We turn small steel shafts in batches, and operators spend much of each shift changing parts.
We want a CNC lathe with its own gantry loader, so that one person can tend several machines.

1. Volume: 120 machines a year.
2. Work: sawn steel blanks, 32 mm in diameter and 130 mm long, turned over at least 90 mm from one end, with threads and bores. A part takes at most four tools, on our 20 mm shanks. Diameters hold within 0.03 mm.
3. Spindle: 6,000 rpm and 3.7 kW, with an ISO 702-1 A2-5 nose for the chucks that we own.
4. Loading: parts of up to 1 kg, at least 18 blanks a filling, and no more than 10 s from the end of one cut to the start of the next.
5. Space: 3.2 m long and 1.8 m deep, under a 3.5 m ceiling, with everything at the end of its travel.
6. Moving in: one unit of at most 2.8 t, levelled once and not anchored to the floor.
7. Supply: 380 V three-phase at 32 A, with a rated load of 8 kW, and shop air at 0.5 to 0.7 MPa.
8. Coolant and chips: water-based coolant, at least 70 litres, and room for 30 litres of chips. Chips come out without stopping for a strip-down.
9. Setting: an opening at the front at least 400 mm wide.
10. Safety: nobody can reach the spindle or the loader's path while they run. On a stop or a power failure the part stays clamped and nothing drops.
11. Making: the maker is a machine-tool builder that works with an iron foundry. No press tools or injection moulds will be made for this machine.

# The design

## What the shaft asks of the machine

A blank weighs 0.8 kg. At the motor's 24 N m, the cutting force on a 16 mm radius is 24 / 0.016 = 1,500 N. The collet holds 25 mm, which leaves 105 mm free to turn.

The loader moves about 42 kg (estimated: carriage 25, ram 12, head 3, parts 2). At 1.5 m/s that is ½ × 42 × 1.5² = 47 J to stop.

## Fitting lathe and loader into one footprint

| Choice | Taken | Rejected | Why |
|---|---|---|---|
| Bed | 45° slant | flat | The cross slide's covers sweep 918 + 330 = 1,248 mm. Flat, that sweep takes 366 mm more depth than at 45°, and chips lie on the covers |
| Tools | gang of four | turret | Four tools need ±160 mm of the slide's ±165 mm. A turret adds an indexing joint to the load path |
| Holding | collet | three jaws | At 6,000 rpm a 0.5 kg jaw at 50 mm loses 9.9 kN of grip |
| Loader support | bracket on the bed | floor leg | A leg needs its own levelling and anchoring |
| Way in | roof hatch | front door | The front stays free for the setter |
| Grippers | two | one | See the next section |

Slides, headstock and loader share one casting. Counting only bed and headstock, more than 500 kg·m holds the machine down about its right-hand feet, against 310 kg·m from the overhanging loader.

## Ten seconds between cuts

With two grippers, the head arrives with a fresh blank and an empty gripper. Hatch (2 × 0.9 s), ram (2 × 0.8 s) and the exchange (about 1.9 s) make 5.3 s, plus stopping and starting the spindle. A single gripper must cross to the tray and back, 1,468 mm each way. That brings it to about 10.5 s before the spindle is counted.

The grippers sit at right angles on a wrist whose axis lies at 45°. One points down while the other points away from the chuck, and half a turn swaps them. With the part drawn out 35 mm, its end clears the collet by 10 mm, and the turning head clears the parked tools by 52 mm.

The tray holds three columns of seven blanks at a 50 mm pitch. An open finger passes the next blank with 2.5 mm to spare. The tray moves ±150 mm, so the gantry needs no axis of its own from front to back.

## Carrying the gantry over the chuck

A hollow cast bracket bolts to the bed's end with eight M16 screws. Some 450 kg at 0.58 m from the bed's face, taken by the upper two alone over 378 mm, loads each with 3.4 kN.

On it stands a 100 × 150 × 10 tube that carries a 140 × 80 × 8 beam. With the carriage over the chuck, 412 N × 1.21 m = 500 N m would bend the column and drop the gripper about 0.5 mm. A prop near the chuck shares that load. A second prop has a screw jack, and a tie joins the column to the right wall.

Nothing corrects the gripper across the spindle, so the column's foot and head are milled after welding and the foot is dowelled.

## Force needed, force given

| Axis | Needed | Given |
|---|---|---|
| Loader, along | 42 kg × 5 m/s² = 210 N | 1.27 N m × 5 × 0.95 / 0.024 m = 250 N; peak 750 |
| Loader, vertical | 17 kg: 167 N of weight | 250 N, leaving 4.9 m/s²; braked |
| Wrist | 1 kg on one side: 0.56 N m | 1.8 N m |
| Gripper | 1 kg held upright as the ram rises, the other gripper empty: 500 / 16 = 31 N along the part, as the ram's drive is limited to a 500 N peak; its full 750 N would ask 47 N | 130 N in vees, friction 0.15: 41 N, or 34 N at 0.5 MPa, where a pull test must confirm the friction or the ram's limit comes down |
| Tray | 33 kg × 2.5 m/s² = 83 N | 340 N from a 200 W servo, on a drive of the loader's type set for the smaller motor |
| Lathe, along | feed force below 1,500 N | 4.8 N m × 2π / 0.01 m × 0.9 = 2,700 N |
| Lathe, cross | about 320 N of weight plus feed | 2,700 N; braked |
| Collet | 35 N m peak | 13 kN / tan(13.5° + 8.5°) × 0.15 × 0.016 m = 77 N m |

Size 25 rails carry both lathe slides and the carriage; a size 20 rail carries the ram. The end shock absorbers take 80 J. The carriage brings 47 J, and the drive's peak push over 25 mm adds 19 J.

## Pieces for 120 machines a year

| Pieces | Material | Process and what it asks |
|---|---|---|
| Bed, headstock, saddle, curved bracket | cast iron | Sand cast and milled: draft, core openings, stock on seats. The first three are stress relieved |
| Gang table | cast iron | Sawn from continuous-cast bar, ground, two T-slots |
| Tool holders, nut housings of the lathe slides | steel C45 | Milled from blocks |
| Column, beam | steel S235 | Welded, stress relieved, then seats milled |
| Walls, roof, door | steel DC01, mostly 2 mm | Laser and folding; clinch nuts, as the sheet is too thin to tap |
| Way covers, sill, chip pan | stainless 304 | Laser and folding |
| Carriage plates, wrist pieces | aluminium 6061-T6 | Milled; keeps moving mass low |
| Ram | aluminium 6063-T6 | Sawn from an extrusion, tapped |
| Pinions; fingers | 42CrMo4 | Turned and hobbed; milled |
| Nests, fences, door guide | acetal | Routed or sawn |
| Window | polycarbonate, 6 mm | Routed; 3 mm toughened glass faces the chips |

A solid bed of this outline would weigh 0.54 m² × 1.17 m × 7,200 kg/m³ = 4.5 t. Three cored cells with 23 mm walls keep the machine liftable.

Bought: spindle cartridge with P4 bearings, collet chuck and cylinder, guides, screws, racks, gearboxes, motors, drives, controls, grippers and pumps. A ring encoder on the spindle gives the angle for threading.

## Wet side, dry side and moving cables

Coolant runs off the slant into a front tank. The perforated chip pan in the tank's upper part slides out through the right wall. A sealed partition keeps the switchgear dry.

An energy chain serves the carriage, and a sleeved loop the ram. The grippers' tubes and leads run through the wrist's 13.5 mm bore, where turning only twists them.

The oil pump is fed ahead of the safety contactors, so it keeps up the collet's pressure after a stop. Chuck lock valves and gripper check valves keep parts held.

## Building and servicing it

1. Put the bed on its feet and add rails, z drive and saddle. Align the screw supports to the nut at both ends of travel before dowelling.
2. Add the cross drive, gang table, way covers and headstock.
3. Bolt and dowel the bracket, then close the enclosure.
4. Raise column, tie, props and beam. Add stocker, carriage, ram and head; the lower ram stop goes on after the head.

The nut housings get their dowels on a press before assembly, so the force of pressing these dowels stays out of the guide balls. A side door reaches the oil tank; a door and a screwed lift-off panel at the rear reach the switchgear. The belt lies behind a second such panel, which a guard lock holds as well. The panels weigh 9 and 12 kg. Each one's earth lead is unscrewed from a stud on its inside, so the lead needs enough slack to tilt the panel out first.

## Check against the brief

| Target | Verdict |
|---|---|
| 120 a year, no press tools or moulds | Met by the processes above |
| 90 mm turned, four tools | Met: 102 mm, two turning and two boring |
| 0.03 mm on diameter | To be tested, but the cross slide first needs a linear scale or heat compensation: with up to 390 mm of screw between thrust bearing and nut, each kelvin adds 0.009 mm on diameter, so 3.3 K use up the 0.03 mm |
| 6,000 rpm, 3.7 kW, A2-5 | Met by the bought cartridge and motor, and by a chuck and cylinder ordered for 6,000 rpm too |
| 1 kg, 18 blanks | Met for blanks: 21, and 1 kg a gripper at 0.6 MPa with the ram's peak force limited to 500 N. Missed for parts turned below 30.5 mm at mid-length: the jaws close no further, so the unloading gripper needs fingers made for them, to finished diameters that the buyer must name |
| 10 s between cuts | Missed at 6,000 rpm, to be tested at lower speeds: 5.3 s plus the spindle's stop and start. At 6,000 rpm its turning parts (about 0.08 kg·m², estimated) hold 16 kJ: 2 × 16 / 5.4 kW at peak torque = 5.9 s, so 11.2 s in all. The first and last cuts must run at 5,000 rpm or less, where 11 kJ make it 9.4 s |
| 3.2 × 1.8 × 3.5 m | Met, without the guard that the loader's path still needs: about 2.88 × 1.58 m with the chip pan out, and 3.09 m with the ram up. The service panel and the rear panel lift off, as hinged doors there would take about 3.50 × 2.03 m when folded right back; the two doors fold back within the shut size |
| One unit, 2.8 t, no anchors | Estimated at 2.3 t; to be weighed |
| 380 V, 32 A | Met: 24.4 A, leaving 7.6 A for control supplies |
| 8 kW | Met on the motor plates: 3.7 + 2.0 + 1.0 + 0.75 + 0.55 = 8.0 kW. The 200 W tray servo costs one more servo type, but a third 400 W one would make it 8.2 kW. The buyer must say whether control supplies count too; if they do, the target is missed |
| Air, 0.5 to 0.7 MPa | To be tested at 0.5 MPa: the air side is laid out for 0.6, which the supply then cannot reach |
| 70 litres coolant, 30 litres chips | Met: 80 and 38 litres |
| 400 mm opening | Met: 483 mm at the lock's tongue, 527 mm elsewhere |
| Spindle out of reach | Open at two places: the roof hatch, 0.44 m above the chuck, has only reed switches, and the chip pan's opening, 254 × 148 mm, has none, though the cross slide dips into the pan. The hatch needs a guard lock, as the spindle takes about 3 s to stop from 6,000 rpm, and the pan needs a guard switch. Met at the front door and the service panel: each has a guard lock that is released only at standstill. The panel's lock must be ordered with a bolt that can't shut without the tongue: no other switch senses that panel, so a plain bolt would let the belt turn with it off. With a keyed latch alone, the service side could be opened onto the turning belt |
| Loader's path out of reach | Missed: the tray window, 516 × 255 mm, and the path over the roof are open. They need a fence or light curtain that the machine carries, as nothing may be anchored to the floor, and that stops loader and tray when opened or crossed; whether it fits within 3.2 × 1.8 m, with room for the loader to stop, has to be worked out |
| Nothing drops, part held | Brakes and valves provided; to be tested |

Trade-offs that I accept, except the last two, which stay open:
- The ram has only 5 mm of travel left below the spindle's axis, and the head passes the hatch with 9 mm at the front.
- At full travel the tool tips would pass the collet's face by 2 mm, so the control stops that axis 5 mm early. That leaves 102 of the 105 mm to turn.
- Friction holds each nut housing to 5.4 kN. At the drive's 8 kN peak it can slip onto its dowels, so both feed drives must be limited to less than 5.4 kN.
- Both props stand on 2 mm roof sheet. Their stiffness must be measured before the chuck position is taught; if the sheet gives, it needs bearers underneath.

The model that follows has neither the guard for the loader's path, the hatch's guard lock, the chip pan's switch, the cross slide's scale or compensation, nor the fingers for turned parts yet. I can't release it until they are made; the guard comes first.

design.py (build123d, millimetres) builds the pieces and their assembly, and ends with product, the parts list, where each made piece names the folder of its shop programs. Its other words: bodies: what moves as one, the first standing still; joins: how the copies of a body hold; joints: a tree, each at 0 in the pose drawn; stops: copies that meet at the end of a range; couples: gears, screws, belts and cables; cables: drawn only; order: each copy with the way it comes from, and how far; show: about six seconds of the product at work; yearly: how many are made in a year; spec: the ratings, loads, sizes and flows of such a product; drives: what moves each axis; tools: tool points with their payload; tolerances: datums, sizes and fits that matter, by piece. Part 1 of 7:

FILE: design.py
"""Slant-bed gang-tool CNC lathe with an overhead gantry loader and a one-tray stocker."""
import functools
import math
from collections import defaultdict, namedtuple
from itertools import product as combinations_of

from build123d import *


# ---- Enclosure: x from the left wall, y from the front, z from the floor
WIDTH, SKIRT, CREASE, ROOF, HOOD = 1758, 95, 1444, 1515, 1531
DEPTH, PARTITION_Y, PANEL_Y, PANEL_Z = 1450, 1100, 1135, (670, 1430)
SHEET, LIP, HOOD_Y, JAMB = 2, 30, 240, 40
TRIM_X, OPENING_X, CONTROL_X = 548, (612, 1255), 1347
HOOD_LINE = [(LIP, SKIRT), (0, SKIRT, 4), (0, CREASE), (32, HOOD, 36), (HOOD_Y, HOOD), (HOOD_Y, ROOF + 1)]
HOOD_SEAM = 1400  # behind the control plate
DOOR_X, DOOR_Y, DOOR_Z, DOOR_R, DOOR_TRAVEL = (598, 1268), 46, (710, 1494), 68, 550
SKIN_Z, SKIN, WINDOW, PANE, GLASS = (797, 1415), 1.5, (765, 1074, 864, 1346), 6, 3
HANDLE_X, HANDLE_Z, HANDLE_POSTS, HANDLE_SECTION = 1204, (842, 1375), (905, 1312), (26, 16, 6)
HANDLE_POST = (16, 6.6, 30)  # outside, bore, length
BAR, BAR_Y, SILL_Z, KICK_SCREWS = 30, 65, (658, 705), (628, 917, 1206)
TRACK_Y, TRACK_Z, DOOR_BLOCKS = 160, 1464, (680, 1190)
DOOR_STOP, DOOR_BUFFER, DOOR_BUFFER_Z = (20, 25), (20, 25, 12), 16  # half length and height; diameter, length, stud; above the track
LOCK_X, LOCK_BOLT, LOCK_STROKE, TONGUE = 1300, 10, 11, 4
BOX_X, BOX_Z, BOX_DEPTH = (412, 558), (683, 792), 70
BOX_ENTRY, BOX_ENTRY_D = (sum(BOX_X) / 2, 720), 12
PLATE_Y, PLATE_Z, PLATE_SCREW_X, PLATE_SCREW_Z = -14, (818, 1442), (1386, 1563, 1740), (833, 1030, 1227, 1424)
SIDE_BOX = (130, 400, 613, 1003)
COAMING_X, COAMING_Y, COAMING = (126, 1290), (260, 545), 52
HATCH_OPENING, HATCH_X, HATCH_Y, HATCH_TRAVEL = (750, 1120, 350, 514), (740, 1160), (335, 528), 450
CYLINDER_AT, CYLINDER_LENGTH = (135, 288, 1562), 560
TANK, PUMP_PLATE, HATCH_ARM = (20, 1750, 82, 340, 550), 6, 8  # the tank holds 80 litres under the chip pan
PAN_X, PAN_Z, WEIR_X, DRAIN_X, GUTTER = 668, (402, 546), 205, (150, 245, 1680), (35, 430, 35, 15)  # gutter: half width, length, side, fall
SPLASH_X, DRIP_LIP, DOOR_GUIDE = 1420, (40, 85, 25), 15  # lip: foot, reach, angle
DECK_DAM, DECK_Z, SEAM_STRIP, MOTOR_COVER = (102, 135, -215), (985, 1011), (738, 790, 1014, 1505), (820, 1030, 1067, 1289)
DOOR_LAP, DOOR_PAN, DOOR_SEAL, HINGE_LEAF, FILTER = 30, 18, 19, 5, (135, 111, 8)  # filter: half its grille, half its case, grille
AIR_INLET, OIL_ENTRY, LUG = (1000, 450), (1060, 1430), 1
ENTRY, ENTRY_Z, ENTRY_FRAME, ENTRY_WEB = (100, 30), 1465, 10, 6  # cable entries
ROOF_ENTRY, WALL_ENTRY, CONDUIT_ENTRY, MAINS_INLET = (200, 400), (705, 850), (1700, 1250), (150, DEPTH, 320)
PUMP_HOSES = {"suction": (23, -28, 25), "pressure": (11, -4, 50), "case drain": (11, 12, 70)}  # diameter, above the wall entry's middle, along the tank
PUMP_PORT_X, PUMP_LEAD = 1865, 28
NOZZLE_Y, NOZZLE_Z = (236, 268), 1217

# ---- Bed and slides: u runs up the slant and n square to it, both from the spindle's axis
SPINDLE_Y, SPINDLE_Z, SLANT_ANGLE = 430, 1000, 45
BED_X, BED_Y, BED_Z, BED_WALL, BED_STOCK, BED_LEAN = (283, 1470), (348, 1046), (66, 967), 23, 4, 17
LEDGE, FOOT_X, FOOT_Y, FOOT_D, FOOT_FLOOR, FOOT_PAD = 188, (527, 1368), (115, 1335), 100, 106, 10
OUTRIGGERS = [(284, 649, 50, 380), (1246, 1428, 50, 380), (437, 617, 1020, 1400), (1246, 1428, 1020, 1400)]
DRAIN_Y = [(120, 280)] * 2 + [(1120, 1280)] * 2  # through each outrigger; they take the tie rods for milling too
BED_PAD = (1480, 415, 815, 505)  # face, from y, to y, top
TABLE_N, SADDLE_N, LAND_N, RAIL_N = (-97, -60), (-207, -137), -243, -247
SADDLE_X, SADDLE_HALF, TABLE_HALF, TABLE_U = 1220, (150, 310), 105, (-300, 220)
SADDLE_PAD, SADDLE_TOOLING, SHOULDER = (-236, 100, 8), (140, 350), 4
CROSS_U, CROSS_COVER_U, CROSS_SKIRT_N = 60, (-398, 520), -131  # middle of saddle, cross rails and nut; the covers' tips and lower edge
CAP, TAIL_FLOAT, STOP_RINGS, OVERRUN = 8, 0.5, {"z": 65, "x": 30}, 4  # a nut meets its stop ring just past each end of its range
Z_RAILS, Z_SCREW_U, X_RAILS, TROUGH_HALF, TROUGH = (-200, 60), -70, (-80, 80), 52, 30
LATHE_Z_TRAVEL, LATHE_X_TRAVEL, LEAD, SCREW_LENGTH, SCREW_HEIGHT = 260, 330, 10, 500, 35
NUT_DOWEL_OUT, DOWEL_SLIP = 8, 0.03  # the dowels stand out of the nut housing, and the slide slips over them
T_SLOTS, T_SLOT = (-30, 30), (10, 9, 17, 8)  # DIN 650 size 10: neck and its depth, head and its height
TURNING_U, BORING_U, TOOL_TIP = (75, 190), (-160, -90), (-142, -30)  # each tip reaches the spindle's axis
WAY_N, WAY_HALF, WAY_LENGTH, WAY_STARTS = -172, 168, 298, (100, 62)
HEAD_X, HEAD_WALL, HEAD_STOCK, CARTRIDGE_D, STAY_N = (375, 675), 55, 4, 150, 80
HEAD_FOOT, HEAD_TOP, HEAD_CROWN, HEAD_VENTS = 47, 115, 138, ((-170, -90, -10, 70), -140)  # crown and vents hold it for machining
HEAD_BOLTS, HEAD_BOLT_IN = (-310, 165), 40  # across, and in from each end
BOLT_SEAT, BOLT_SEAT_HALF, BOLT_SEAT_R = 45, 14, 10  # milled seats on the feet: height, half width, run-out
TUNNEL = (-245, 105, -165)  # the way cover runs under the headstock
NOSE_X, CHUCK_X, COLLET_X, CHUCK_D, COLLET_NOSE_D = 718, 775, 820, 156, 80
NOSE_PILOT, NOSE_TAPER, NOSE_LENGTH, NOSE_PCD, NOSE_BUTTON = 82.563, 7.125, 13, 104.8, 15.9  # ISO 702-1 A2-5
PULLEY_X, PULLEY_D, PULLEY_W, SPINDLE_TAIL_D, MOTOR_SHAFT_D = 305, 125, 36, 60, 28
PULLEY_HUB, CYLINDER_PILOT, ENCODER_X, ENCODER_D, KEY_X = 25, 90, (344, 360), 103.2, 753
RIBS, RIB_PITCH, RIB_DEPTH, RIB_ROOT, RIB_ANGLE = 8, 3.56, 3.2, 0.6, 40  # ISO 9982 PK
SPINDLE_KEY, MOTOR_KEY, PINION_KEY = (12, 33.3), (8, 17.3), (5, 9.3)  # keyway width, and its floor from the axis
DRAW_TUBE, DRAW_THREAD = (42, 33, 250, 760), (1.5, 25)  # outside, bore, ends; pitch, length
MOTOR_Y, MOTOR_PLATE, MOTOR_HEIGHT = 900, 15, 100
BLANK_D, BLANK_LENGTH = 32, 130
COLLET_GRIP, COLLET_STROKE, PISTON = 25, 3, (238, (100, 262), (52, 275))

# ---- Loader
BRACKET_HALF, BRACKET_NOTCH, BRACKET_DROP, BRACKET_REACH, BRACKET_R = (141, 140), 245, 664, 560, 255
BRACKET_EYES, BRACKET_EYE_D, BRACKET_EDGE = [(11, -200), (-153, -460)], 118, 14
BRACKET_WALL, BRACKET_FLANGE, BRACKET_STOCK, BRACKET_TOOLING, BRACKET_RIB = 10, (190, 30), 6, (-565, -345), (-463, -447)
COLUMN_AT, COLUMN_TUBE, COLUMN_Z, HEAD_PLATE = (2030, 625, 740), (100, 150, 10, 15), (20, 1228), 12
BEAM_AT, BEAM_TUBE, BEAM_HALF, END_PLATE = (1641, 610, 1980), (140, 80, 8, 12), 1158, 20
BEAM_FRONT, BEAM_BACK, BEAM_HIGH, CHAIN_Y = -92, 220, 120, 160
CHAIN_LINK, CHAIN_SLOPES = (20, 25, 19), (0, 0, 0, 0, 0, -1, -2, -2, -3, -3, -5, -5, -6, -11, -23, -34, -44)  # pitch, half width, half height
SEAT_Z, SEAT_X, FRONT_SEAT, REAR_SEAT = 88, (-1140, 1140), (-68, -16), (42, 68)
BEAM_RAILS, BEAM_RAIL_X, CARRIAGE_BLOCKS, RAM_BLOCKS = (-55, 55), -1130, (-40, 125), (-65, 170)
SHOCK, SHOCK_AT, STRIKER, STRIKER_X = (25, 115, 25), (10, 100), (14, 19, 40), (-16, 132)  # thread, reach, stroke; half sizes and height
LEFT_PROP, PROP_SIDE, PROP_TOP, PROP_LENGTH = (708, 590), 60, 1974, 456
RIGHT_PROP, PROP_FOOT, PROP_STUD, PROP_SLEEVE = (1697, 668), (56, 8, 32, 100), (20, 185, 50), (45, 164, 48)
TIE_Z, TIE = (1428, 1508), 6
RAM_X, RAM_Z, RAM_HALF, RAM_Y, RAM_PORTS = 2103, (-696, 472), 33, (-18, 30), ((-24, 24), (-9, 21))
COVER_X, COVER_Y, COVER_Z, COVER_CHAMFER = (-120, 175), (-50, 264), (-156, 263), (30, -85)
CARRIAGE_PLATE, UPRIGHT_Y, LOOP_D = 20, 60, 16
LOADER_X_RANGE, LOADER_Z_RANGE = (-1470, 430), (-190, 510)
STOP_BLOCK, STOP_BLOCK_IN = (32, 11, 24), (11, 19)  # half sizes and height; from the ram's top and from its foot
RAM_BUFFER, RAM_BUFFER_AT, BUFFER_GAP = (20, 30, 12), (22, 13), 3  # diameter, length, stud; across and off the ram's back; at the range's end
STOP_BRIDGE, BRIDGE_PLAY = (31, 8, 27), 2  # half sizes and height; round the rail
HOME_AT, HOME_GAP, HOME_LENGTH, FLAG_Z = (52, 215), 2, 60, (-315, -225)
MODULE, PINION_TEETH, RACK_SIDE, BACKLASH, GEAR_RATIO = 1.5, 32, 17, 0.1, 5
RACK_TEETH = {"Beam rack": 424, "Ram rack": 210}
PINION_FACE, PINION_LENGTH, PINION_HUB, PINION_BORE = 18, 41, 32, 14
PITCH, PITCH_R = math.pi * MODULE, MODULE * PINION_TEETH / 2
GEARBOX_FACE, GEARBOX_LENGTH, GEARBOX_PILOT = 50, 80, 40
WRIST_AT, WRIST_BACK, MOUNT_BACK, GRIPPER_SEAT, GRIPPER = (44, 0, -808), -43, 4, 45, (22, 32, 45)
GRIP_REACH, JAW_STROKE, JAW_GRIPS, RAM_FOOT = 115, 4, 3.2, 12  # the jaws meet the blank before their stroke ends
WRIST_BORE, WRIST_PILOT, MOUNT_RECESS, DOG_R, SENSOR_BOX = 13.5, 20, 4, 51, (-28, 4, -782, -746)
STOCKER_AT, SLIDE_Y, TROUGH_SIZE, SLIDE_COVER = (2328, 430, 959), (-340, 400), (194, 42), (232, 78)
SLIDE_SEAT, TRAY_RAILS, TRAY_SCREW_Z, TRAY_BEARINGS, BELT_SPAN, TRAY_TRAVEL = 15, (-100, 100), 41, (-250, 365), 190, 300
TRAY_HALF, CARRIER_Z, TRAY_Z, BLANK_Z = (225, 180), (86, 98), (122, 128), 146
TRAY_COLUMNS, TRAY_ROWS, NEST_OFFSET, NEST_HALF = (-145, 0, 145), range(-150, 151, 50), 45, 178
FENCE, BUFFER, TRAY_STOP, BELT_SLACK = (14, 15, 2), (30, 40, 20), 6, 3  # width, height, lead-in; diameter, length, stud; thickness; each way
POST_D, TRAY_POSTS, COVER_POSTS = 12, ((-204, 204), (-172, 25, 172)), ((-118, 118), (-310, 380))
GUARD_X, GUARD_Y, GUARD_Z, GUARD_WINDOW = (1963, 2810), (300, 550), (991, 1393), (2077, 2593, 1246, 50)
LATTICE_AT, LATTICE_PITCH, LATTICE_HOLE = (2019, 1349), (55.5, 55), 37
CABINET_AT, CABINET_HALF, CABINET_DEPTH = (2455, 700, 1698), (373, 236), 200
PEG_AT, PEG = (2047, 300, 1030), (12, 78, 20, 4, 5, 12)  # shank and length, head and length, thread and length
BOARD, BOARD_HOLES = (110, 80, 1.6), ((-50, 50), (-35, 35))
PLUGS = {"supply": (32, 30), "inputs": (-26, 30), "valves": (-34, -30), "lamp": (-18, -30), "brake": (32, -30)}

# ---- Standard parts
Guide = namedtuple("Guide", "rail_w rail_h block_w block_l height across along head_z")
GUIDE = {25: Guide(23, 22, 48, 84, 40, 35, 35, 13), 20: Guide(20, 17.5, 44, 78, 30, 32, 36, 9), 15: Guide(15, 15, 34, 60, 28, 26, 26, 9.5)}
RAIL_PITCH, RAIL_END = 60, 20
RAIL_LENGTH = {"Bed rail": 640, "Cross rail": 580, "Beam rail": 2260, "Ram rail": 1100, "Tray rail": 520, "Door rail": 1120}
THREAD_PITCH = {3: 0.5, 4: 0.7, 5: 0.8, 6: 1, 8: 1.25, 10: 1.5, 12: 1.75, 16: 2, 20: 2.5, 24: 3}
TAP_DRILL = {3: 2.5, 4: 3.3, 5: 4.2, 6: 5, 8: 6.8, 10: 8.5, 12: 10.2, 16: 14, 20: 17.5, 24: 21}
CLEARANCE = {3: 3.4, 4: 4.5, 5: 5.5, 6: 6.6, 8: 9, 10: 11, 12: 13.5, 16: 17.5}
CAP_HEAD = {3: 5.5, 4: 7, 5: 8.5, 6: 10, 8: 13, 10: 16, 12: 18, 16: 24}
BUTTON_HEAD = {4: 7.6, 5: 9.5, 6: 10.5}
CLINCH_NUT = {4: (5.4, 7.9), 5: (6.4, 8.7)}  # shank, body
CLINCHED = {  # sheets too thin to tap, with their thickness
    **dict.fromkeys(("Partition", "Left wall", "Right wall", "Bulkhead", "Splash wall", "Roof", "Rear wall", "Jamb trim", "Left cover", "Switch box",
                     "Control plate", "Carriage hood", "Loader cabinet"), SHEET),
    **dict.fromkeys(("Cabinet floor", "Mounting panel", "Slide trough"), 3), "Cabinet bracket": 4}
LEAD_IN, PLAY, NIP = 0.5, 0.05, 0.1
EDGE_BREAK = 0.3  # laser blanks are brushed on both sides before folding, milled edges are filed; all are drawn square
DRILL_POINT, JIG_DRILL_POINT = 0.182, 0.3  # points of 140 and 118 degrees, as a share of the drill
ELECTRICS = {  # width, height, depth
    "Isolator": (75, 100, 90), "Breaker bank": (216, 85, 75), "Mains filter": (70, 220, 90), "Contactor": (55, 90, 95),
    "Spindle drive": (140, 280, 190), "Feed drive": (85, 180, 180), "Braking resistor": (60, 260, 35), "Transformer": (320, 300, 130),
    "Power supply": (60, 125, 115), "Safety relay": (24, 100, 115), "Terminal row": (180, 50, 45), "Loader drive": (45, 160, 140),
    "Motion controller": (150, 110, 60), "Valve manifold": (64, 100, 50), "Air unit": (90, 170, 65), "Lubricator": (130, 200, 120),
    "Oil tank": (240, 280, 220), "Pump starter": (45, 165, 95), "Earth bar": (160, 20, 25), "Safety controller": (90, 100, 115), "Brake relay": (22, 90, 80),
    "Panel lock": (36, 100, 82)}

IRON, STEEL, DC01, C45, FREE_CUTTING = "cast iron", "mild steel S235", "steel DC01", "steel C45", "free-cutting steel 11SMnPb30"
STAINLESS, ALUMINIUM, PROFILE, ACETAL = "stainless steel 304", "aluminium 6061-T6", "aluminium 6063-T6", "acetal (POM)"
WHITE, BLUE, BLACK, SLATE, GREY, GREEN = (f"#{c} paint" for c in ("e2e4ee", "86a5bd", "111018", "3b3b4b", "55585c", "a5bcb0"))
BRIGHT, DARK, SILVER = "steel", "blackened steel", "aluminium"

X, Y, Z = Vector(1, 0, 0), Vector(0, 1, 0), Vector(0, 0, 1)
U, N = Y.rotate(Axis.X, SLANT_ANGLE), Z.rotate(Axis.X, SLANT_ANGLE)
WAYS = {"x": X, "y": Y, "z": Z}


def facing(at, z_way, x_way=None):
    return Location(Plane(at, x_dir=x_way, z_dir=z_way))


def grid(*values):
    """Every combination of the given coordinates."""
    return list(combinations_of(*[v if hasattr(v, "__iter__") else [v] for v in values]))


def both(v, about=0):
    return (about - v, about + v)


def polar(r, angle):
    return (r * math.cos(math.radians(angle)), r * math.sin(math.radians(angle)))


def bolt_circle(d, count, z, start=45):
    return [(*polar(d / 2, start + 360 * k / count), z) for k in range(count)]


def spread(frame, points, turn=Rot()):
    return [frame * Pos(*p) * turn for p in points]


def on_slant(u, n):
    at = U * u + N * n
    return (SPINDLE_Y + at.Y, SPINDLE_Z + at.Z)


# ---- Datums of the assemblies
MACHINE = Location()
ALONG_Y = Rot(0, 0, 90)
SLANT = Pos(0, SPINDLE_Y, SPINDLE_Z) * Rot(SLANT_ANGLE, 0, 0)
SADDLE = SLANT * Pos(SADDLE_X, 0, 0)
Z_NUT = SADDLE * Pos(0, Z_SCREW_U, SADDLE_N[0] - SCREW_HEIGHT)
X_NUT = SADDLE * Pos(0, CROSS_U, TABLE_N[0] - SCREW_HEIGHT) * ALONG_Y
NUT_FACE = 37
Z_FEED = Z_NUT * Pos(NUT_FACE + OVERRUN + STOP_RINGS["z"] + CAP, 0, 0)
X_FEED = X_NUT * Pos(NUT_FACE + LATHE_X_TRAVEL / 2 + OVERRUN + STOP_RINGS["x"] + CAP, 0, 0)
FEED_CAPS = [Location(), Pos(TAIL_FLOAT - SCREW_LENGTH, 0, 0) * Rot(0, 0, 180)]
Z_MOTOR, X_MOTOR = Z_FEED * facing((160, 0, 0), X, -Z), X_FEED * facing((160, 0, 0), X, -Y)
WAY_COVERS = [SADDLE * Pos(0, Z_SCREW_U, WAY_N) * Rot(0, 0, a) * Pos(SADDLE_HALF[0], 0, 0) for a in (180, 0)]
TURNING, BORING = spread(SADDLE, grid(0, TURNING_U, 0)), spread(SADDLE, grid(0, BORING_U, 0))
MOTOR_Z = BED_Z[1] + MOTOR_PLATE + MOTOR_HEIGHT
SPINDLE_MOTOR = facing((PULLEY_X + 60, MOTOR_Y, MOTOR_Z), X, Y)
PULLEYS = [facing((PULLEY_X, y, z), X, Z) for y, z in ((SPINDLE_Y, SPINDLE_Z), (MOTOR_Y, MOTOR_Z))]
CONTROL = facing((1586, PLATE_Y, 1126), -Y, X)
PUMP, COOLANT_PUMP = Pos(1880, 400, 840), Pos(TANK[0] + 90, (TANK[2] + TANK[3]) / 2, TANK[4] + PUMP_PLATE)
DRIP_EDGE = SLANT * Pos(0, -338, LAND_N)
GUTTER_Z, BED_DRAFT = TANK[4] + 6, BED_LEAN / (BED_Z[1] - BED_Z[0])
GUTTERS = [Pos(x - way * BED_DRAFT * (GUTTER_Z - BED_Z[0]), TANK[3] - 20, GUTTER_Z) * Rot(0, -way * math.degrees(math.atan(BED_DRAFT)), 0) * Rot(GUTTER[3], 0, 0)
           * Pos(way * GUTTER[0], 0, 0) for x, way in zip(BED_X, (-1, 1))]
DRAINS = spread(MACHINE, grid(DRAIN_X, TANK[2] + 40, LEDGE))
IN_CHUCK = SLANT * Pos(COLLET_X - COLLET_GRIP + BLANK_LENGTH / 2, 0, 0)
BRACKET = Pos(BED_PAD[0] + BRACKET_REACH, 615, COLUMN_AT[2])
COLUMN, BEAM, STOCKER, CABINET = Pos(*COLUMN_AT), Pos(*BEAM_AT), Pos(*STOCKER_AT), Pos(*CABINET_AT)
PROP_ENDS = [Pos(*RIGHT_PROP, ROOF), Pos(*RIGHT_PROP, BEAM_AT[2] - HEAD_PLATE) * Rot(180, 0, 0)]
SLEEVE_AT, SLEEVE_HALF = Pos((PROP_ENDS[0].position + PROP_ENDS[1].position) / 2), PROP_SLEEVE[1] / 2
PROP_SHOULDER, PROP_SPIGOT = SLEEVE_AT.position.Z - SLEEVE_HALF - ROOF, TAP_DRILL[PROP_STUD[0]] - 0.2
PROP_SLOTS = grid(both(15), (-52, -82))
PROP_FEET = [Pos(*LEFT_PROP, ROOF) * Rot(0, 0, a) * Pos(PROP_SIDE / 2, 0, 0) for a in (0, 180)]
CARRIAGE = Pos(RAM_X, SPINDLE_Y, BEAM_AT[2] + SEAT_Z + GUIDE[25].height)
BEAM_Y = BEAM_AT[1] - SPINDLE_Y
X_PINION_AT, Z_PINION_AT = (27.5, BEAM_Y + 10.5), (-RAM_HALF - RACK_SIDE + MODULE - PITCH_R, 100)
X_MESH = CARRIAGE * Pos(*X_PINION_AT, -GUIDE[25].height)
Z_MESH = CARRIAGE * facing((Z_PINION_AT[0], 20, Z_PINION_AT[1]), Y, -Z)
BEAM_RACK, RAM_RACK = X_MESH * Pos(-322 * PITCH, -PITCH_R, 0), Z_MESH * Pos(-70 * PITCH, -PITCH_R, 0)
HOME_TAIL = RAM_Y[1] + HOME_GAP + HOME_LENGTH
HOME_SWITCH = CARRIAGE * facing((HOME_AT[0], HOME_TAIL, HOME_AT[1]), Y)
CHAIN_END = CARRIAGE * Pos(112, BEAM_Y + CHAIN_Y, 97)
RAM_STOPS = [CARRIAGE * facing((0, RAM_Y[1], end - way * inset), Y, X * way) for end, inset, way in zip(RAM_Z[::-1], STOP_BLOCK_IN, (1, -1))]
STOP_BRIDGES = [Pos(0, 0, end) * at * Pos(0, STOP_BLOCK[1] + RAM_BUFFER[1] + BUFFER_GAP + STOP_BRIDGE[1], UPRIGHT_Y - RAM_Y[1]) * Rot(180, 0, 0)
                for at, end in zip(RAM_STOPS, LOADER_Z_RANGE)]
STRIKERS = [CARRIAGE * facing((x, BEAM_Y + SHOCK_AT[0], 0), -Z, X) for x in STRIKER_X]
SHOCKS = [BEAM * facing((-way * BEAM_HALF, *SHOCK_AT), X * way, Y) for way in (1, -1)]
LOOP_CLAMPS = [CARRIAGE * facing((134, UPRIGHT_Y, 40), -Y, Z), CARRIAGE * facing((RAM_HALF + SHEET, 4, -150), X, -Z)]
GEARBOX, SERVO = Pos(0, 0, GEARBOX_FACE), Pos(0, 0, GEARBOX_FACE + GEARBOX_LENGTH)
WRIST = CARRIAGE * Pos(*WRIST_AT) * Rot(0, 135, 0)
WRIST_WAY = (X - Z).normalized()
GRIPPERS = [WRIST * Rot(0, 0, a) * Rot(0, 45, 0) * Pos(0, 0, GRIPPER_SEAT) for a in (0, 180)]
JAWS = {f"jaw_{k + 1}": g * Rot(0, 0, a) for k, (g, a) in enumerate(combinations_of(GRIPPERS, (0, 180)))}
TRAY_NUT = STOCKER * Pos(0, 0, TRAY_SCREW_Z) * ALONG_Y
TRAY_ENDS = [TRAY_NUT * Pos(at, 0, 0) * Rot(0, 0, a) for at, a in zip(TRAY_BEARINGS, (0, 180))]
TRAY_MOTOR = STOCKER * facing((0, SLIDE_Y[1], TRAY_SCREW_Z - BELT_SPAN), -Y, Z)
TRAY_BELT = STOCKER * facing((0, SLIDE_Y[1] + 12, TRAY_SCREW_Z), Y, -Z)
NESTS = spread(STOCKER, grid([c + s for c in TRAY_COLUMNS for s in both(NEST_OFFSET)], 0, TRAY_Z[1]))
FENCES = spread(STOCKER, grid([TRAY_COLUMNS[2] * (k - 1.5) for k in range(4)], 0, TRAY_Z[1]))
TRAY_STOPS = [STOCKER * Rot(0, 0, a) * Pos(x, RAIL_LENGTH["Tray rail"] / 2 + 3, SLIDE_SEAT) for a in (0, 180) for x in TRAY_RAILS]
PENDANT = Pos(PEG_AT[0], PEG_AT[1] - 70, PEG_AT[2])
PENDANT_FACE = Rot(0, 0, -62) * facing((0, 0, -130), -Y, X)
LAMP = BEAM * Pos(BEAM_HALF + END_PLATE / 2, -50, BEAM_HIGH)
HATCH_GUIDES = [Pos(725, HATCH_Y[0], ROOF), Pos(725, HATCH_Y[1], ROOF) * Rot(0, 0, 180)]
RAILS = {
    "Bed rail": spread(SLANT, grid(770, Z_RAILS, RAIL_N)),
    "Cross rail": spread(SADDLE, grid(X_RAILS, CROSS_U - RAIL_LENGTH["Cross rail"] / 2, SADDLE_N[1]), ALONG_Y),
    "Beam rail": spread(BEAM, grid(BEAM_RAIL_X, BEAM_RAILS, SEAT_Z)),
    "Ram rail": [CARRIAGE * facing((0, RAM_Y[1], RAM_Z[0] + 44), Y, Z)],
    "Tray rail": spread(STOCKER, grid(TRAY_RAILS, -RAIL_LENGTH["Tray rail"] / 2, SLIDE_SEAT), ALONG_Y),
    "Door rail": [Pos(100, TRACK_Y, TRACK_Z)]}
BLOCKS = {
    "saddle": spread(SADDLE, grid(both(118), Z_RAILS, RAIL_N)),
    "table": spread(SADDLE, grid(X_RAILS, both(65, CROSS_U), SADDLE_N[1]), ALONG_Y),
    "carriage": spread(CARRIAGE, grid(CARRIAGE_BLOCKS, [BEAM_Y + y for y in BEAM_RAILS], -GUIDE[25].height)),
    "ram": [CARRIAGE * facing((0, RAM_Y[1], z), Y, Z) for z in RAM_BLOCKS],
    "tray": spread(STOCKER, grid(TRAY_RAILS, both(45), SLIDE_SEAT), ALONG_Y),
    "door": spread(MACHINE, grid(DOOR_BLOCKS, TRACK_Y, TRACK_Z))}
DOOR_STOPS = [Pos(x, TRACK_Y, TRACK_Z) * Rot(0, 0, a) * Pos(-GUIDE[15].block_l / 2 - DOOR_BUFFER[1] - DOOR_STOP[0], 0, 0)
              for x, a in ((DOOR_BLOCKS[0] - DOOR_TRAVEL, 0), (DOOR_BLOCKS[1], 180))]
DOOR_TAG = Pos(OPENING_X[0], 163, DOOR_Z[1])
DOOR_LOCK = Pos(LOCK_X, TRACK_Y + BAR / 2, TRACK_Z - BAR / 2)
WINDOW_STUDS = grid((WINDOW[0] - 14, WINDOW[1] + 14), (WINDOW[2] - 14, (WINDOW[2] + WINDOW[3]) / 2, WINDOW[3] + 14))
PLATE_SCREWS = grid(PLATE_SCREW_X[::2], PLATE_SCREW_Z) + grid(PLATE_SCREW_X[1], PLATE_SCREW_Z[::3])
BUTTONS = {"Selector": [(-3, -165), (-95, -232), (-3, -232)], "Red button": [(68, -165), (88, -232)], "Stop button": [(45, -232)], "Handwheel": [(-72, -165)]}


def on_panel(x, z):
    return facing((x, PANEL_Y + 3, z), Y, -X)


def in_cabinet(x, z):
    return CABINET * facing((x, CABINET_DEPTH - SHEET, z), -Y, X)


MOUNTED = {
    "Isolator": [facing((WIDTH / 2, DEPTH - SHEET, 1200), -Y, X)], "Breaker bank": [on_panel(350, 850)], "Mains filter": [on_panel(560, 850)],
    "Contactor": [on_panel(680, 850), on_panel(760, 850)], "Safety controller": [on_panel(1120, 850)], "Safety relay": [on_panel(1400, 850)],
    "Spindle drive": [on_panel(500, 1230)], "Braking resistor": [on_panel(280, 1230)], "Feed drive": [on_panel(1100, 1230), on_panel(1250, 1230)],
    "Power supply": [on_panel(1280, 850), in_cabinet(300, 90)], "Terminal row": [on_panel(1560, 1230), in_cabinet(-200, -140)],
    "Loader drive": [in_cabinet(x, 90) for x in (-250, -180, -110)], "Motion controller": [in_cabinet(90, 90)],
    "Valve manifold": [CARRIAGE * facing((128, UPRIGHT_Y + CARRIAGE_PLATE, 120), Y, -X)],
    "Air unit": [facing((90, PARTITION_Y, 820), -Y, X)], "Lubricator": [facing((130, PARTITION_Y, 1130), -Y, X)],
    "Panel lock": [facing((28, PARTITION_Y, 1160), -Y, X)],
    "Transformer": [facing((1337, 1215, LEDGE + 157), Y, -X)], "Brake relay": [in_cabinet(250, -110)],
    "Oil tank": [facing((1605, PARTITION_Y, 500), -Y, X)], "Pump starter": [on_panel(150, 850), on_panel(1490, 850)], "Earth bar": [on_panel(1640, 850)]}
OUTPUT_BOARD = in_cabinet(120, -110) * Pos(0, 0, 6)
SwingDoor = namedtuple("SwingDoor", "body wall at half_w half_h")  # its datum lies on the wall, with x toward the hinges
DOORS = {
    "Side door": SwingDoor("side_door", "Right wall", facing((WIDTH, 920, 765), X, Y), 150, 435),
    "Rear door": SwingDoor("rear_door", "Rear wall", facing((WIDTH / 2 + 400, DEPTH, 930), Y, X), 370, 520)}
Panel = namedtuple("Panel", "wall at half_w half_h")  # lifts off where a door, folded right back, would stand out too far
PANELS = {
    "Service panel": Panel("Left wall", facing((0, 635, 970), -X, Y), 435, 330),
    "Rear panel": Panel("Rear wall", facing((WIDTH / 2 - 400, DEPTH + SHEET, 930), Y, -X), 370, 520)}  # lies on its gasket
PANEL_TONGUE = PANELS["Service panel"].at * Pos(398, -190, 0)  # reaches into the panel lock
HINGES = {name: spread(door.at, grid(door.half_w, both(door.half_h - 100), 0)) for name, door in DOORS.items()}
HINGE_AXIS = (8, (DOOR_PAN + HINGE_LEAF) / 2)
LATCHES = {door.body: door.at * Pos(DOOR_LAP + 20 - door.half_w, 0, 0) for door in DOORS.values()}
FILTERS = {"Filter fan": ("Left wall", facing((0, 1300, 390), -X, Y)), "Outlet filter": ("Right wall", facing((WIDTH, 1300, 1350), X, Y))}
CableEntry = namedtuple("CableEntry", "wall at cables")  # its cables lie side by side, each in a seal of its own diameter
ENTRIES = {
    "Left entry": CableEntry("Partition", facing((560, PARTITION_Y, ENTRY_Z), -Y, X), {
        "air": 8, "coolant pump": 8, "Service panel": 4, "Bed": 4, "air unit": 5, "lubricator": 5, "hatch": 5, "chuck button": 5, "door switch": 5, "panel lock": 5,
        "ring encoder": 6, "spindle power": 12, "spindle encoder": 7}),
    "Middle entry": CableEntry("Partition", facing((1370, PARTITION_Y, ENTRY_Z), -Y, X), {"x power": 9, "x encoder": 7}),
    "Right entry": CableEntry("Partition", facing((1600, PARTITION_Y, ENTRY_Z), -Y, X), {
        "door lock": 6, "z power": 9, "z encoder": 7, "oil tank": 5, "control": 12, "panel stop": 6, "oil pump": 8, "Side door": 4}),
    "Cabinet entry": CableEntry("Cabinet bracket", CABINET * facing((-CABINET_HALF[0], 110, -163), -X, Y), {"pendant": 10, "beam": 40, "stocker": 22, "Column": 4})}


def entry_half(name):
    """Half the length and half the height of the opening behind a cable entry."""
    sizes = ENTRIES[name].cables.values()
    return (sum(sizes) + ENTRY_WEB * (len(sizes) + 1)) / 2, max(sizes) / 2 + ENTRY_WEB


EARTH_STUDS = {  # flush with the outside, on bare metal
    "Left wall": facing((0, 1300, 560), X, Z), "Right wall": facing((WIDTH, 1300, 500), -X, Z), "Partition": facing((900, PARTITION_Y, 500), Y, Z),
    "Rear wall": facing((1690, DEPTH, 340), -Y, Z), "Roof": facing((1600, 1390, ROOF), -Z, X),
    "Loader cabinet": CABINET * facing((-30, CABINET_DEPTH, -190), -Y, -X), "Cabinet lid": CABINET * facing((-300, 0, -170), Y, X),
    **{name: facing((panel.at * Pos(panel.half_w - 70, 0, SHEET)).position, -Plane(panel.at).z_dir, Z) for name, panel in PANELS.items()},
    **{name: facing((door.at * Pos(door.half_w - 70, 0, DOOR_PAN)).position, -Plane(door.at).z_dir, Z) for name, door in DOORS.items()}}
EARTH_LUGS = {"Bed": facing((330, 990, BED_Z[1]), Z, Y), "Column": COLUMN * facing((0, COLUMN_TUBE[1] / 2, 660), Y, Z),
              **{sheet: at * Pos(0, 0, SHEET) for sheet, at in EARTH_STUDS.items()},
              "Carriage plate": CARRIAGE * facing((X_PINION_AT[0], 245, CARRIAGE_PLATE), Z, Y)}

# ---- Screws and dowels: each set gives where its heads bear, the way it is driven, the pieces it passes and, last, the one it is tapped into.
# A "hole" set has no screw of its own: it gives plain holes, or tapped ones for a part that brings its thread.
ScrewSet = namedtuple("ScrewSet", "standard d length places frames through into")
SCREWS = {}


def size_of(standard):
    return map(int, standard.split()[1].lstrip("M").split("x"))


def screws(name, standard, frames, points, way, *pieces):
    d, length = size_of(standard)
    pairs = list(combinations_of(frames if isinstance(frames, list) else [frames], points))
    SCREWS[name] = ScrewSet(standard, d, length, [f * facing(p, -way) for f, p in pairs], [f for f, _ in pairs], pieces[:-1], pieces[-1])


def block_holes(size, grip):
    g = GUIDE[size]
    return grid(both(g.along / 2), both(g.across / 2), g.height + grip)


def nut_holes(pcd, x):
    return [(x, *polar(pcd / 2, a)) for a in (-45, 0, 45, 135, 180, 225)]  # DIN 69051


for rail, size, standard, base in (("Bed rail", 25, "M6x25", "Bed"), ("Cross rail", 25, "M6x25", "Saddle"), ("Ram rail", 20, "M5x16", "Ram"),
                                   ("Tray rail", 15, "M4x16", "Slide base"), ("Door rail", 15, "M4x16", "Door track")):
    screws(rail, "ISO4762 " + standard, RAILS[rail], grid(range(RAIL_END, RAIL_LENGTH[rail], RAIL_PITCH), 0, GUIDE[size].head_z), -Z, rail, base)
for at, base in zip(RAILS["Beam rail"], ("Front seat", "Rear seat")):
    screws(base, "ISO4762 M6x20", at, grid(range(RAIL_END, RAIL_LENGTH["Beam rail"], RAIL_PITCH), 0, GUIDE[25].head_z), -Z, "Beam rail", base)
for axis, feed, nut, base, slide, motor, flange in (("z", Z_FEED, Z_NUT, "Bed", "Saddle", "Feed servo", Z_MOTOR),
                                                    ("x", X_FEED, X_NUT, "Saddle", "Gang table", "Braked feed servo", X_MOTOR)):
    screws(axis + " nut", "ISO4762 M6x25", nut, nut_holes(51, NUT_FACE), -X, "Ball nut", "Nut housing")
    screws(axis + " nut housing", "ISO4762 M6x35", nut, grid(both(18), both(12), SCREW_HEIGHT + 27), -Z, slide, "Nut housing")
    screws(axis + " nut dowels", "ISO2338 8x20", nut, grid(0, both(12), SCREW_HEIGHT + NUT_DOWEL_OUT), -Z, slide, "Nut housing")
    screws(axis + " cap", "ISO4762 M5x16", feed, grid(-CAP, both(22), both(22)), X, "Bearing cap", "Thrust housing")
    screws(axis + " tail cap", "ISO4762 M5x16", feed * FEED_CAPS[1], grid(-CAP, both(22), both(22)), X, "Bearing cap", "Tail block")
    screws(axis + " flange", "ISO4762 M6x20", feed, grid(148, both(39), both(20)), -X, "Motor flange", "Thrust housing")
    screws(axis + " flange dowels", "ISO2338 6x30", feed, grid(155, both(39), 0), -X, "Motor flange", "Thrust housing")
    screws(axis + " motor", "ISO4762 M8x25", flange, bolt_circle(145, 4, 12), -Z, motor, "Motor flange")
    screws(axis + " coupling cover", "ISO7380 M4x8", feed, grid(100, both(38.5), 31 + SHEET), -Z, "Coupling cover", "Thrust housing")
    screws(axis + " supports", "ISO4762 M8x70", feed, grid((-SCREW_LENGTH - 12, 14, 46), both(38.5), 21), -Z, "Thrust housing", "Tail block", base)
screws("feet", "hole M24x130", MACHINE, grid(FOOT_X, FOOT_Y, 20), Z, "Bed")
screws("foot drains", "hole M8x45", MACHINE, [(x1, y, 150) for (_, x1, _, _), pair in zip(OUTRIGGERS, DRAIN_Y) for y in pair], -X, "Bed", None)
screws("foot drains, left", "hole M8x45", MACHINE, [(x0, y, 150) for (x0, _, _, _), pair in zip(OUTRIGGERS, DRAIN_Y) for y in pair], X, "Bed", None)
screws("saddle", "ISO4762 M6x60", BLOCKS["saddle"], block_holes(25, 53), -Z, "Saddle", "Guide block 25")
screws("saddle tooling", "hole M8x40", SADDLE, grid(0, SADDLE_TOOLING, SADDLE_N[1] - TROUGH), -Z, "Saddle", None)
screws("table", "ISO4762 M6x35", BLOCKS["table"], block_holes(25, 28), -Z, "Gang table", "Guide block 25")
screws("holders", "ISO4762 M8x40", TURNING + BORING, grid(T_SLOTS, 0, TABLE_N[1] + 24), -Z, "Turning holder", "Boring holder", "Slot nut")
screws("turning tools", "ISO4026 M8x20", TURNING, grid((-82, -58), -15, 20), -Z, "Turning holder")
screws("boring bars", "ISO4026 M8x20", BORING, grid((-82, -58), 0, 29), -Z, "Boring holder")
screws("way covers", "ISO7380 M5x10", WAY_COVERS, grid(SHEET, (-90, 0, 90), 18), -X, "Way cover root", "Saddle")
screws("lower cross cover", "ISO7380 M5x10", SADDLE, grid((-75, 0, 75), TABLE_U[0] - SHEET, TABLE_N[0] + 11), Y, "Lower cross cover", "Gang table")
for side, way in (("left", X), ("right", -X)):
    screws("upper cross cover, " + side, "ISO7380 M5x10", SADDLE, grid(-way.X * (TABLE_HALF + SHEET), (-270, -60, 190), TABLE_N[0] + 17), way, "Upper cross cover", "Gang table")
screws("headstock", "ISO4762 M16x70", SLANT, grid((HEAD_X[0] + HEAD_BOLT_IN, HEAD_X[1] - HEAD_BOLT_IN), HEAD_BOLTS, LAND_N + BOLT_SEAT), -Z, "Headstock", "Bed")
for side, x, way in (("front", HEAD_X[1] - 8, -X), ("rear", HEAD_X[0] + 8, X)):
    screws(side + " vents", "hole M8x50", SLANT, grid(x, *HEAD_VENTS), way, "Headstock", None)
screws("cartridge", "ISO4762 M10x30", SLANT * facing((HEAD_X[1], 0, 0), X, Y), bolt_circle(174, 6, 11, 0), -Z, "Spindle housing", "Headstock")
screws("stay", "ISO4762 M6x16", SLANT, grid(HEAD_X[0] - 4, both(14), STAY_N + 24), X, "Torque stay", "Headstock")
screws("distributor", "ISO4762 M6x16", SLANT, grid((180, 205), 0, STAY_N + 4), -Z, "Torque stay", "Oil distributor")
screws("chuck", "ISO4762 M10x60", SLANT * facing((NOSE_X, 0, 0), X, Y), bolt_circle(NOSE_PCD, 6, 45, 0), -Z, "Chuck", "Spindle")
screws("chuck cylinder", "ISO4762 M6x60", SLANT * facing((PULLEY_X - PULLEY_HUB, 0, 0), -X, Y), bolt_circle(112, 6, 49, 0), -Z, "Chuck cylinder", "Spindle pulley")
screws("encoder", "ISO4762 M4x20", SLANT, grid(ENCODER_X[0] + 4, 63, both(12)), X, "Encoder head", "Spindle housing")
screws("motor plate", "ISO4762 M10x35", MACHINE, grid((372, 655), both(110, MOTOR_Y), BED_Z[1] + MOTOR_PLATE), -Z, "Bed")
screws("spindle motor", "ISO4762 M10x25", SPINDLE_MOTOR, grid(both(105), 12 - MOTOR_HEIGHT, (55, 245)), -Y, "Spindle motor", "Motor plate")
screws("motor pulley", "ISO4762 M10x25", PULLEYS[1], [(0, 0, -4)], Z, "End washer", "Spindle motor rotor")
screws("bracket", "ISO4762 M16x60", BRACKET, grid(BRACKET_FLANGE[1] - BRACKET_REACH, both(166), range(-620, -280, 110)), -X, "Curved bracket", "Bed")
screws("bracket tooling", "hole M8x40", BRACKET, grid(8 - BRACKET_REACH, both(166), BRACKET_TOOLING), X, "Curved bracket", None)
screws("rib tooling", "hole M8x20", BRACKET, grid(60 - BRACKET_REACH, both(162), BRACKET_RIB[1]), -Z, "Curved bracket", None)
screws("bulkhead", "ISO7380 M5x10", SLANT, grid(HEAD_X[1] + SHEET, both(90), (-110, 85)), -X, "Bulkhead", "Headstock")
screws("manifold", "ISO7380 M5x10", MACHINE, grid(HEAD_X[1], (NOZZLE_Y[0] - 16, NOZZLE_Y[1] + 16), NOZZLE_Z), X, "Bulkhead", "Coolant manifold")
screws("coolant pump", "ISO7380 M5x16", COOLANT_PUMP, bolt_circle(150, 4, 10), -Z, "Coolant pump", "Pump plate")
screws("drip lip", "ISO7380 M5x10", DRIP_EDGE, grid((330, 720, 1050, 1395), 25, SHEET), -Z, "Drip lip", "Bed")
screws("deck", "ISO7380 M5x10", SLANT, grid((720, 1000, 1400), 160, LAND_N + SHEET), -Z, "Rear deck", "Bed")
screws("deck, partition", "ISO7380 M5x10", MACHINE, grid((700, 1080, 1395), PARTITION_Y - SHEET, DECK_Z[1] - 10), Y, "Rear deck", "Partition")
for side, at, way in zip(("left", "right"), GUTTERS, (X, -X)):
    screws(side + " gutter", "ISO7380 M5x10", at, grid(way.X * (GUTTER[0] - SHEET), (170, 380), 22), way, "End gutter", "Bed")
screws("seam strip", "ISO7380 M5x10", MACHINE, grid(sum(SEAM_STRIP[:2]) / 2, PARTITION_Y - SHEET, (SEAM_STRIP[2] + 16, SEAM_STRIP[3] - 16)), Y, "Seam strip", "Partition")
screws("motor cover", "ISO7380 M5x10", MACHINE, grid(HEAD_X[1] + 2 * SHEET, *[(a + 17, b - 17) for a, b in (MOTOR_COVER[:2], MOTOR_COVER[2:])]), -X, "Motor cover", "Bulkhead")
screws("splash wall", "ISO7380 M5x10", MACHINE, grid(SPLASH_X + 18, (830, 980), BED_Z[1] + SHEET), -Z, "Splash wall", "Bed")
for host in ("Bed", "Column", "Carriage plate"):
    screws(host + " earth", "ISO7380 M5x10", EARTH_LUGS[host], [(0, 0, LUG)], -Z, host)
screws("base bar", "ISO4762 M8x45", MACHINE, grid((330, 590, 1300, 1400), BAR_Y + 2, LEDGE + BAR), -Z, "Base bar", "Bed")
screws("floor", "ISO4762 M8x16", MACHINE, grid((454, 600), (1200, 1360), LEDGE + 3), -Z, "Cabinet floor", "Bed")
screws("transformer", "ISO4762 M8x20", MACHINE, grid((1263, 1411), (1200, 1360), LEDGE + 7), -Z, "Transformer", "Cabinet floor", "Bed")
for wall, x, way in (("Left wall", 0, X), ("Right wall", WIDTH, -X)):
    for bar, y, z in (("Base bar", BAR_Y, LEDGE + BAR / 2), ("Sill bar", BAR_Y, SILL_Z[1] - SHEET - BAR / 2), ("Door track", TRACK_Y, TRACK_Z - BAR / 2)):
        screws(f"{wall}, {bar}", "ISO7380 M6x16", MACHINE, grid(x, y, both(7, z)), way, wall, bar)
    screws(f"{wall}, floor", "ISO7380 M5x10", MACHINE, grid(x, (1180, 1400), LEDGE + 20), way, wall, "Cabinet floor")
    screws(f"{wall}, partition", "ISO7380 M5x10", MACHINE, grid(x, PARTITION_Y + 18, (280, 860, 1440)), way, wall, "Partition")
    screws(f"{wall}, panel", "ISO7380 M5x10", MACHINE, grid(x, PANEL_Y + 20, (700, 1050, 1400)), way, wall, "Mounting panel")
    screws(f"roof, {wall}", "ISO7380 M5x10", MACHINE, grid(x + 18 * way.X, (300, 850, 1400), ROOF), -Z, "Roof", wall)
    screws(f"rear, {wall}", "ISO7380 M5x10", MACHINE, grid(x + 18 * way.X, DEPTH, (280, 860, 1440)), -Y, "Rear wall", wall)
for wall, x in (("Bulkhead", HEAD_X[1]), ("Splash wall", SPLASH_X)):
    screws(f"roof, {wall}", "ISO7380 M5x10", MACHINE, grid(x + 18, (720, 1040), ROOF), -Z, "Roof", wall)
screws("rear, roof", "ISO7380 M5x10", MACHINE, grid((300, WIDTH / 2, WIDTH - 300), DEPTH, ROOF - 18), -Y, "Rear wall", "Roof")
screws("roof, Partition", "ISO7380 M5x10", MACHINE, grid((300, 720, 1050, 1380), PARTITION_Y + 18, ROOF), -Z, "Roof", "Partition")
for name, entry in ENTRIES.items():
    screws(name, "ISO7380 M5x16", entry.at, grid(both(entry_half(name)[0] + 12), 0, ENTRY_FRAME), -Z, name, entry.wall)

for name, (wall, at) in FILTERS.items():
    screws(name, "ISO7380 M5x16", at, grid(*[both(FILTER[0] - 11)] * 2, FILTER[2]), -Z, name, wall)
screws("inlet", "ISO7380 M5x10", Pos(*MAINS_INLET), grid(both(32), 4, both(32)), -Y, "Mains inlet", "Rear wall")
for name, door in DOORS.items():
    screws(name, "ISO7380 M5x6", HINGES[name], grid(22, both(18), -SHEET), Z, door.wall, "Hinge")
    screws(name + " cam", "ISO7380 M4x10", LATCHES[door.body], [(0, 0, -SHEET - 3)], Z, "Latch spindle")
for name, panel in PANELS.items():
    a, b = panel.half_w - DOOR_LAP / 2, panel.half_h - DOOR_LAP / 2
    screws(name, "ISO7380 M5x10", panel.at, grid(both(a), (-b, -b / 3, b / 3, b), SHEET) + grid(0, both(b), SHEET), -Z, name, "Panel gasket", panel.wall)
screws("trim", "ISO7380 M5x10", MACHINE, grid(TRIM_X - SHEET, 24, (260, 620, 980, 1340)), X, "Left cover", "Jamb trim")
screws("kick plate", "ISO7380 M6x16", MACHINE, grid(KICK_SCREWS, DOOR_Y, LEDGE + BAR / 2), Y, "Kick plate", "Apron", "Base bar")
screws("apron", "ISO7380 M5x10", MACHINE, grid(KICK_SCREWS, DOOR_Y + SHEET, SILL_Z[1] - 20), Y, "Apron", "Sill bar")
screws("sill", "ISO7380 M5x25", MACHINE, grid((650, 940, 1180), BAR_Y, SILL_Z[1] + DOOR_GUIDE), -Z, "Door guide", "Sill", "Sill bar")
screws("door", "ISO7380 M4x6", BLOCKS["door"], block_holes(15, SHEET), -Z, "Door", "Guide block 15")
screws("door stops", "ISO4762 M5x30", DOOR_STOPS, grid(-4, both(BAR / 4), 19), -Z, "Door stop", "Door track")
screws("door buffers", "hole M6x12", DOOR_STOPS, [(DOOR_STOP[0], 0, DOOR_BUFFER_Z)], -X, "Door stop")
screws("handle", "ISO4762 M6x40", MACHINE, grid(HANDLE_X, DOOR_Y + SHEET, HANDLE_POSTS), -Y, "Door", "Door skin", "Handle")
screws("door switch", "ISO7380 M4x8", MACHINE, grid(OPENING_X[0] - 14, (110, 135), HOOD), -Z, "Jamb trim", "Door switch")
screws("door tag", "ISO7380 M4x10", DOOR_TAG, grid(0, both(7), -SHEET), Z, "Door", "Door tag")
screws("door lock", "ISO4762 M5x60", DOOR_LOCK, grid((40, 90), 50, 0), -Y, "Door lock", "Door track")
screws("box base", "ISO7380 M5x10", MACHINE, grid((BOX_X[0] + 25, BOX_X[1] - 40), -SHEET, 738), Y, "Switch box", "Left cover")
screws("box top", "ISO7380 M4x8", MACHINE, grid((BOX_X[0] + 12, BOX_X[1] - 12), -20, BOX_Z[1]), -Z, "Switch box lid", "Switch box")
screws("box front", "ISO7380 M4x8", MACHINE, grid((BOX_X[0] + 12, BOX_X[1] - 12), -BOX_DEPTH, BOX_Z[0] + 14), Y, "Switch box lid", "Switch box")
screws("control plate", "ISO7380 M5x10", MACHINE, [(x, PLATE_Y, z) for x, z in PLATE_SCREWS], Y, "Control plate", None)
screws("control", "ISO7380 M4x16", CONTROL, grid(both(126), both(251), 8), -Z, "Control unit", "Control plate")
screws("pump bracket", "ISO7380 M5x10", MACHINE, grid(WIDTH + 4, (420, 470), (768, 912)), -X, "Pump bracket", "Right wall")
screws("hydraulic pump", "ISO4762 M6x16", PUMP, grid(-76, (25, 65), both(25)), X, "Pump bracket", "Hydraulic pump")
screws("hatch guides", "ISO7380 M5x16", HATCH_GUIDES, grid((-420, -140, 140, 420), -7, 10), -Z, "Hatch guide", "Roof")
screws("hatch cylinder", "ISO7380 M5x10", Pos(*CYLINDER_AT[:2], ROOF), grid((40, CYLINDER_LENGTH - 40), both(20), 4), -Z, "Hatch cylinder", "Roof")
for unit, places in MOUNTED.items():
    for k, at in enumerate(places):
        cabinet = "Loader cabinet" if at.position.X > WIDTH else "Mounting panel"
        base = {"Isolator": "Rear wall", "Valve manifold": "Carriage upright", **dict.fromkeys(("Air unit", "Lubricator", "Oil tank", "Panel lock"), "Partition")}.get(unit, cabinet)
        w, h, _ = ELECTRICS[unit]
        if unit != "Transformer":
            screws(f"{unit}-{k + 1}", "ISO7380 M5x10", at, grid(both(w / 2 - 15) if w > 200 else 0, both(h / 2 + 10), 3), -Z, unit, base)
screws("column", "ISO4762 M12x40", COLUMN, grid(both(96), (-85, 88), COLUMN_Z[0]), -Z, "Column foot", "Curved bracket")
screws("eye", "hole M6x12", BRACKET, [(-65, -114, 0)], -Z, "Curved bracket")
screws("tie", "ISO4762 M10x16", MACHINE, grid(COLUMN_AT[0] - 5, GUARD_Y[1] - TIE, (TIE_Z[0] + 16, TIE_Z[1] - 16)), Y, "Tie", "Column")
screws("tie foot", "ISO7380 M5x12", MACHINE, grid(WIDTH + TIE, (478, 505), (TIE_Z[0] + 16, TIE_Z[1] - 16)), -X, "Tie", "Right wall")
screws("prop foot", "ISO7380 M5x16", PROP_ENDS[0], bolt_circle(44, 2, PROP_FOOT[1], 0), -Z, "Prop stud", "Roof")
screws("prop head", "ISO7380 M5x16", PROP_ENDS[1], bolt_circle(44, 2, PROP_FOOT[1], 0), -Z, "Prop pin", "Column head")
screws("prop lock", "ISO4026 M6x12", SLEEVE_AT, [(0, PROP_SPIGOT / 2 + 12, 62)], -Y, "Prop sleeve")
screws("tommy bar", "hole M8x45", SLEEVE_AT, [(PROP_SLEEVE[0] / 2, 0, 0)], -X, "Prop sleeve", None)
screws("prop angles", "ISO7380 M5x10", PROP_FEET, grid(28, both(15), 4), -Z, "Prop angle", "Roof")
screws("prop sides", "ISO4762 M6x20", PROP_FEET, grid(4, both(15), 65), -X, "Prop angle", "Left prop")
screws("prop bracket", "ISO4762 M6x20", Pos(*LEFT_PROP, PROP_TOP), [(x, -PROP_SIDE / 2 - 6, z) for x, z in PROP_SLOTS], Y, "Prop bracket", "Left prop")
screws("prop top", "ISO4762 M8x16", Pos(*LEFT_PROP, PROP_TOP), grid(both(54), (0, 35), 0), Z, "Prop bracket", "Beam")
screws("beam", "ISO4762 M8x20", COLUMN, grid((-680, -480, -240, 150, 390), (-60, 35), COLUMN_Z[1]), Z, "Column head", "Beam")
BEAM_ENDS = spread(BEAM, grid(both(BEAM_HALF + END_PLATE / 2), 0, 0))
screws("beam cover, left", "ISO7380 M5x10", BEAM_ENDS[0], grid(-END_PLATE / 2 - SHEET, -40, (30, 80)), X, "Beam cover", "Beam end")
screws("beam cover, right", "ISO7380 M5x10", BEAM_ENDS[1], grid(END_PLATE / 2 + SHEET, -40, (30, 80)), -X, "Beam cover", "Beam end")
screws("lamp", "hole M8x12", LAMP, [(0, 0, 0)], -Z, "Beam end")
for rack, at, base in (("Beam rack", BEAM_RACK, "Front seat"), ("Ram rack", RAM_RACK, "Ram")):
    screws(rack, "ISO4762 M5x16", at, grid(range(55, round(RACK_TEETH[rack] * PITCH), 125), -9.5, 9), -Z, rack, base)
screws("carriage", "ISO4762 M6x20", BLOCKS["carriage"], block_holes(25, 13), -Z, "Carriage plate", "Guide block 25")
screws("upright", "ISO4762 M8x30", CARRIAGE, grid((-105, -40, 30, 90, 160), UPRIGHT_Y + 9, CARRIAGE_PLATE / 2), Y, "Carriage upright", "Carriage plate")
screws("ram blocks", "ISO4762 M5x20", BLOCKS["ram"], block_holes(20, 15), -Z, "Carriage upright", "Guide block 20")
for axis, mesh, plate, motor in (("x", X_MESH, "Carriage plate", "Loader servo"), ("z", Z_MESH, "Carriage upright", "Braked loader servo")):
    screws(axis + " gearbox", "ISO4762 M5x20", mesh * GEARBOX, bolt_circle(52, 4, -10), Z, plate, "Gearbox case")
    screws(axis + " servo", "ISO4762 M5x16", mesh * SERVO, bolt_circle(70, 4, 8), -Z, motor, "Gearbox case")
    screws(axis + " pinion", "ISO4026 M5x8", mesh, [(0, PINION_BORE / 2 + 8, 28)], -Y, "Pinion")
screws("ram cover, left", "ISO7380 M4x8", CARRIAGE, grid(-RAM_HALF - SHEET, 0, (-640, -40, 440)), X, "Ram cover", "Ram")
screws("ram cover, right", "ISO7380 M4x8", CARRIAGE, grid(RAM_HALF + SHEET, 0, (-640, -40, 440)), -X, "Ram cover", "Ram")
for end, at in zip(("upper", "lower"), RAM_STOPS):
    screws(end + " ram stop", "ISO4762 M6x25", at, grid(both(8), 0, 14), -Z, "Stop block", "Ram")
screws("ram buffers", "hole M6x12", RAM_STOPS, grid(both(RAM_BUFFER_AT[0]), STOP_BLOCK[1], RAM_BUFFER_AT[1]), -Y, "Stop block")
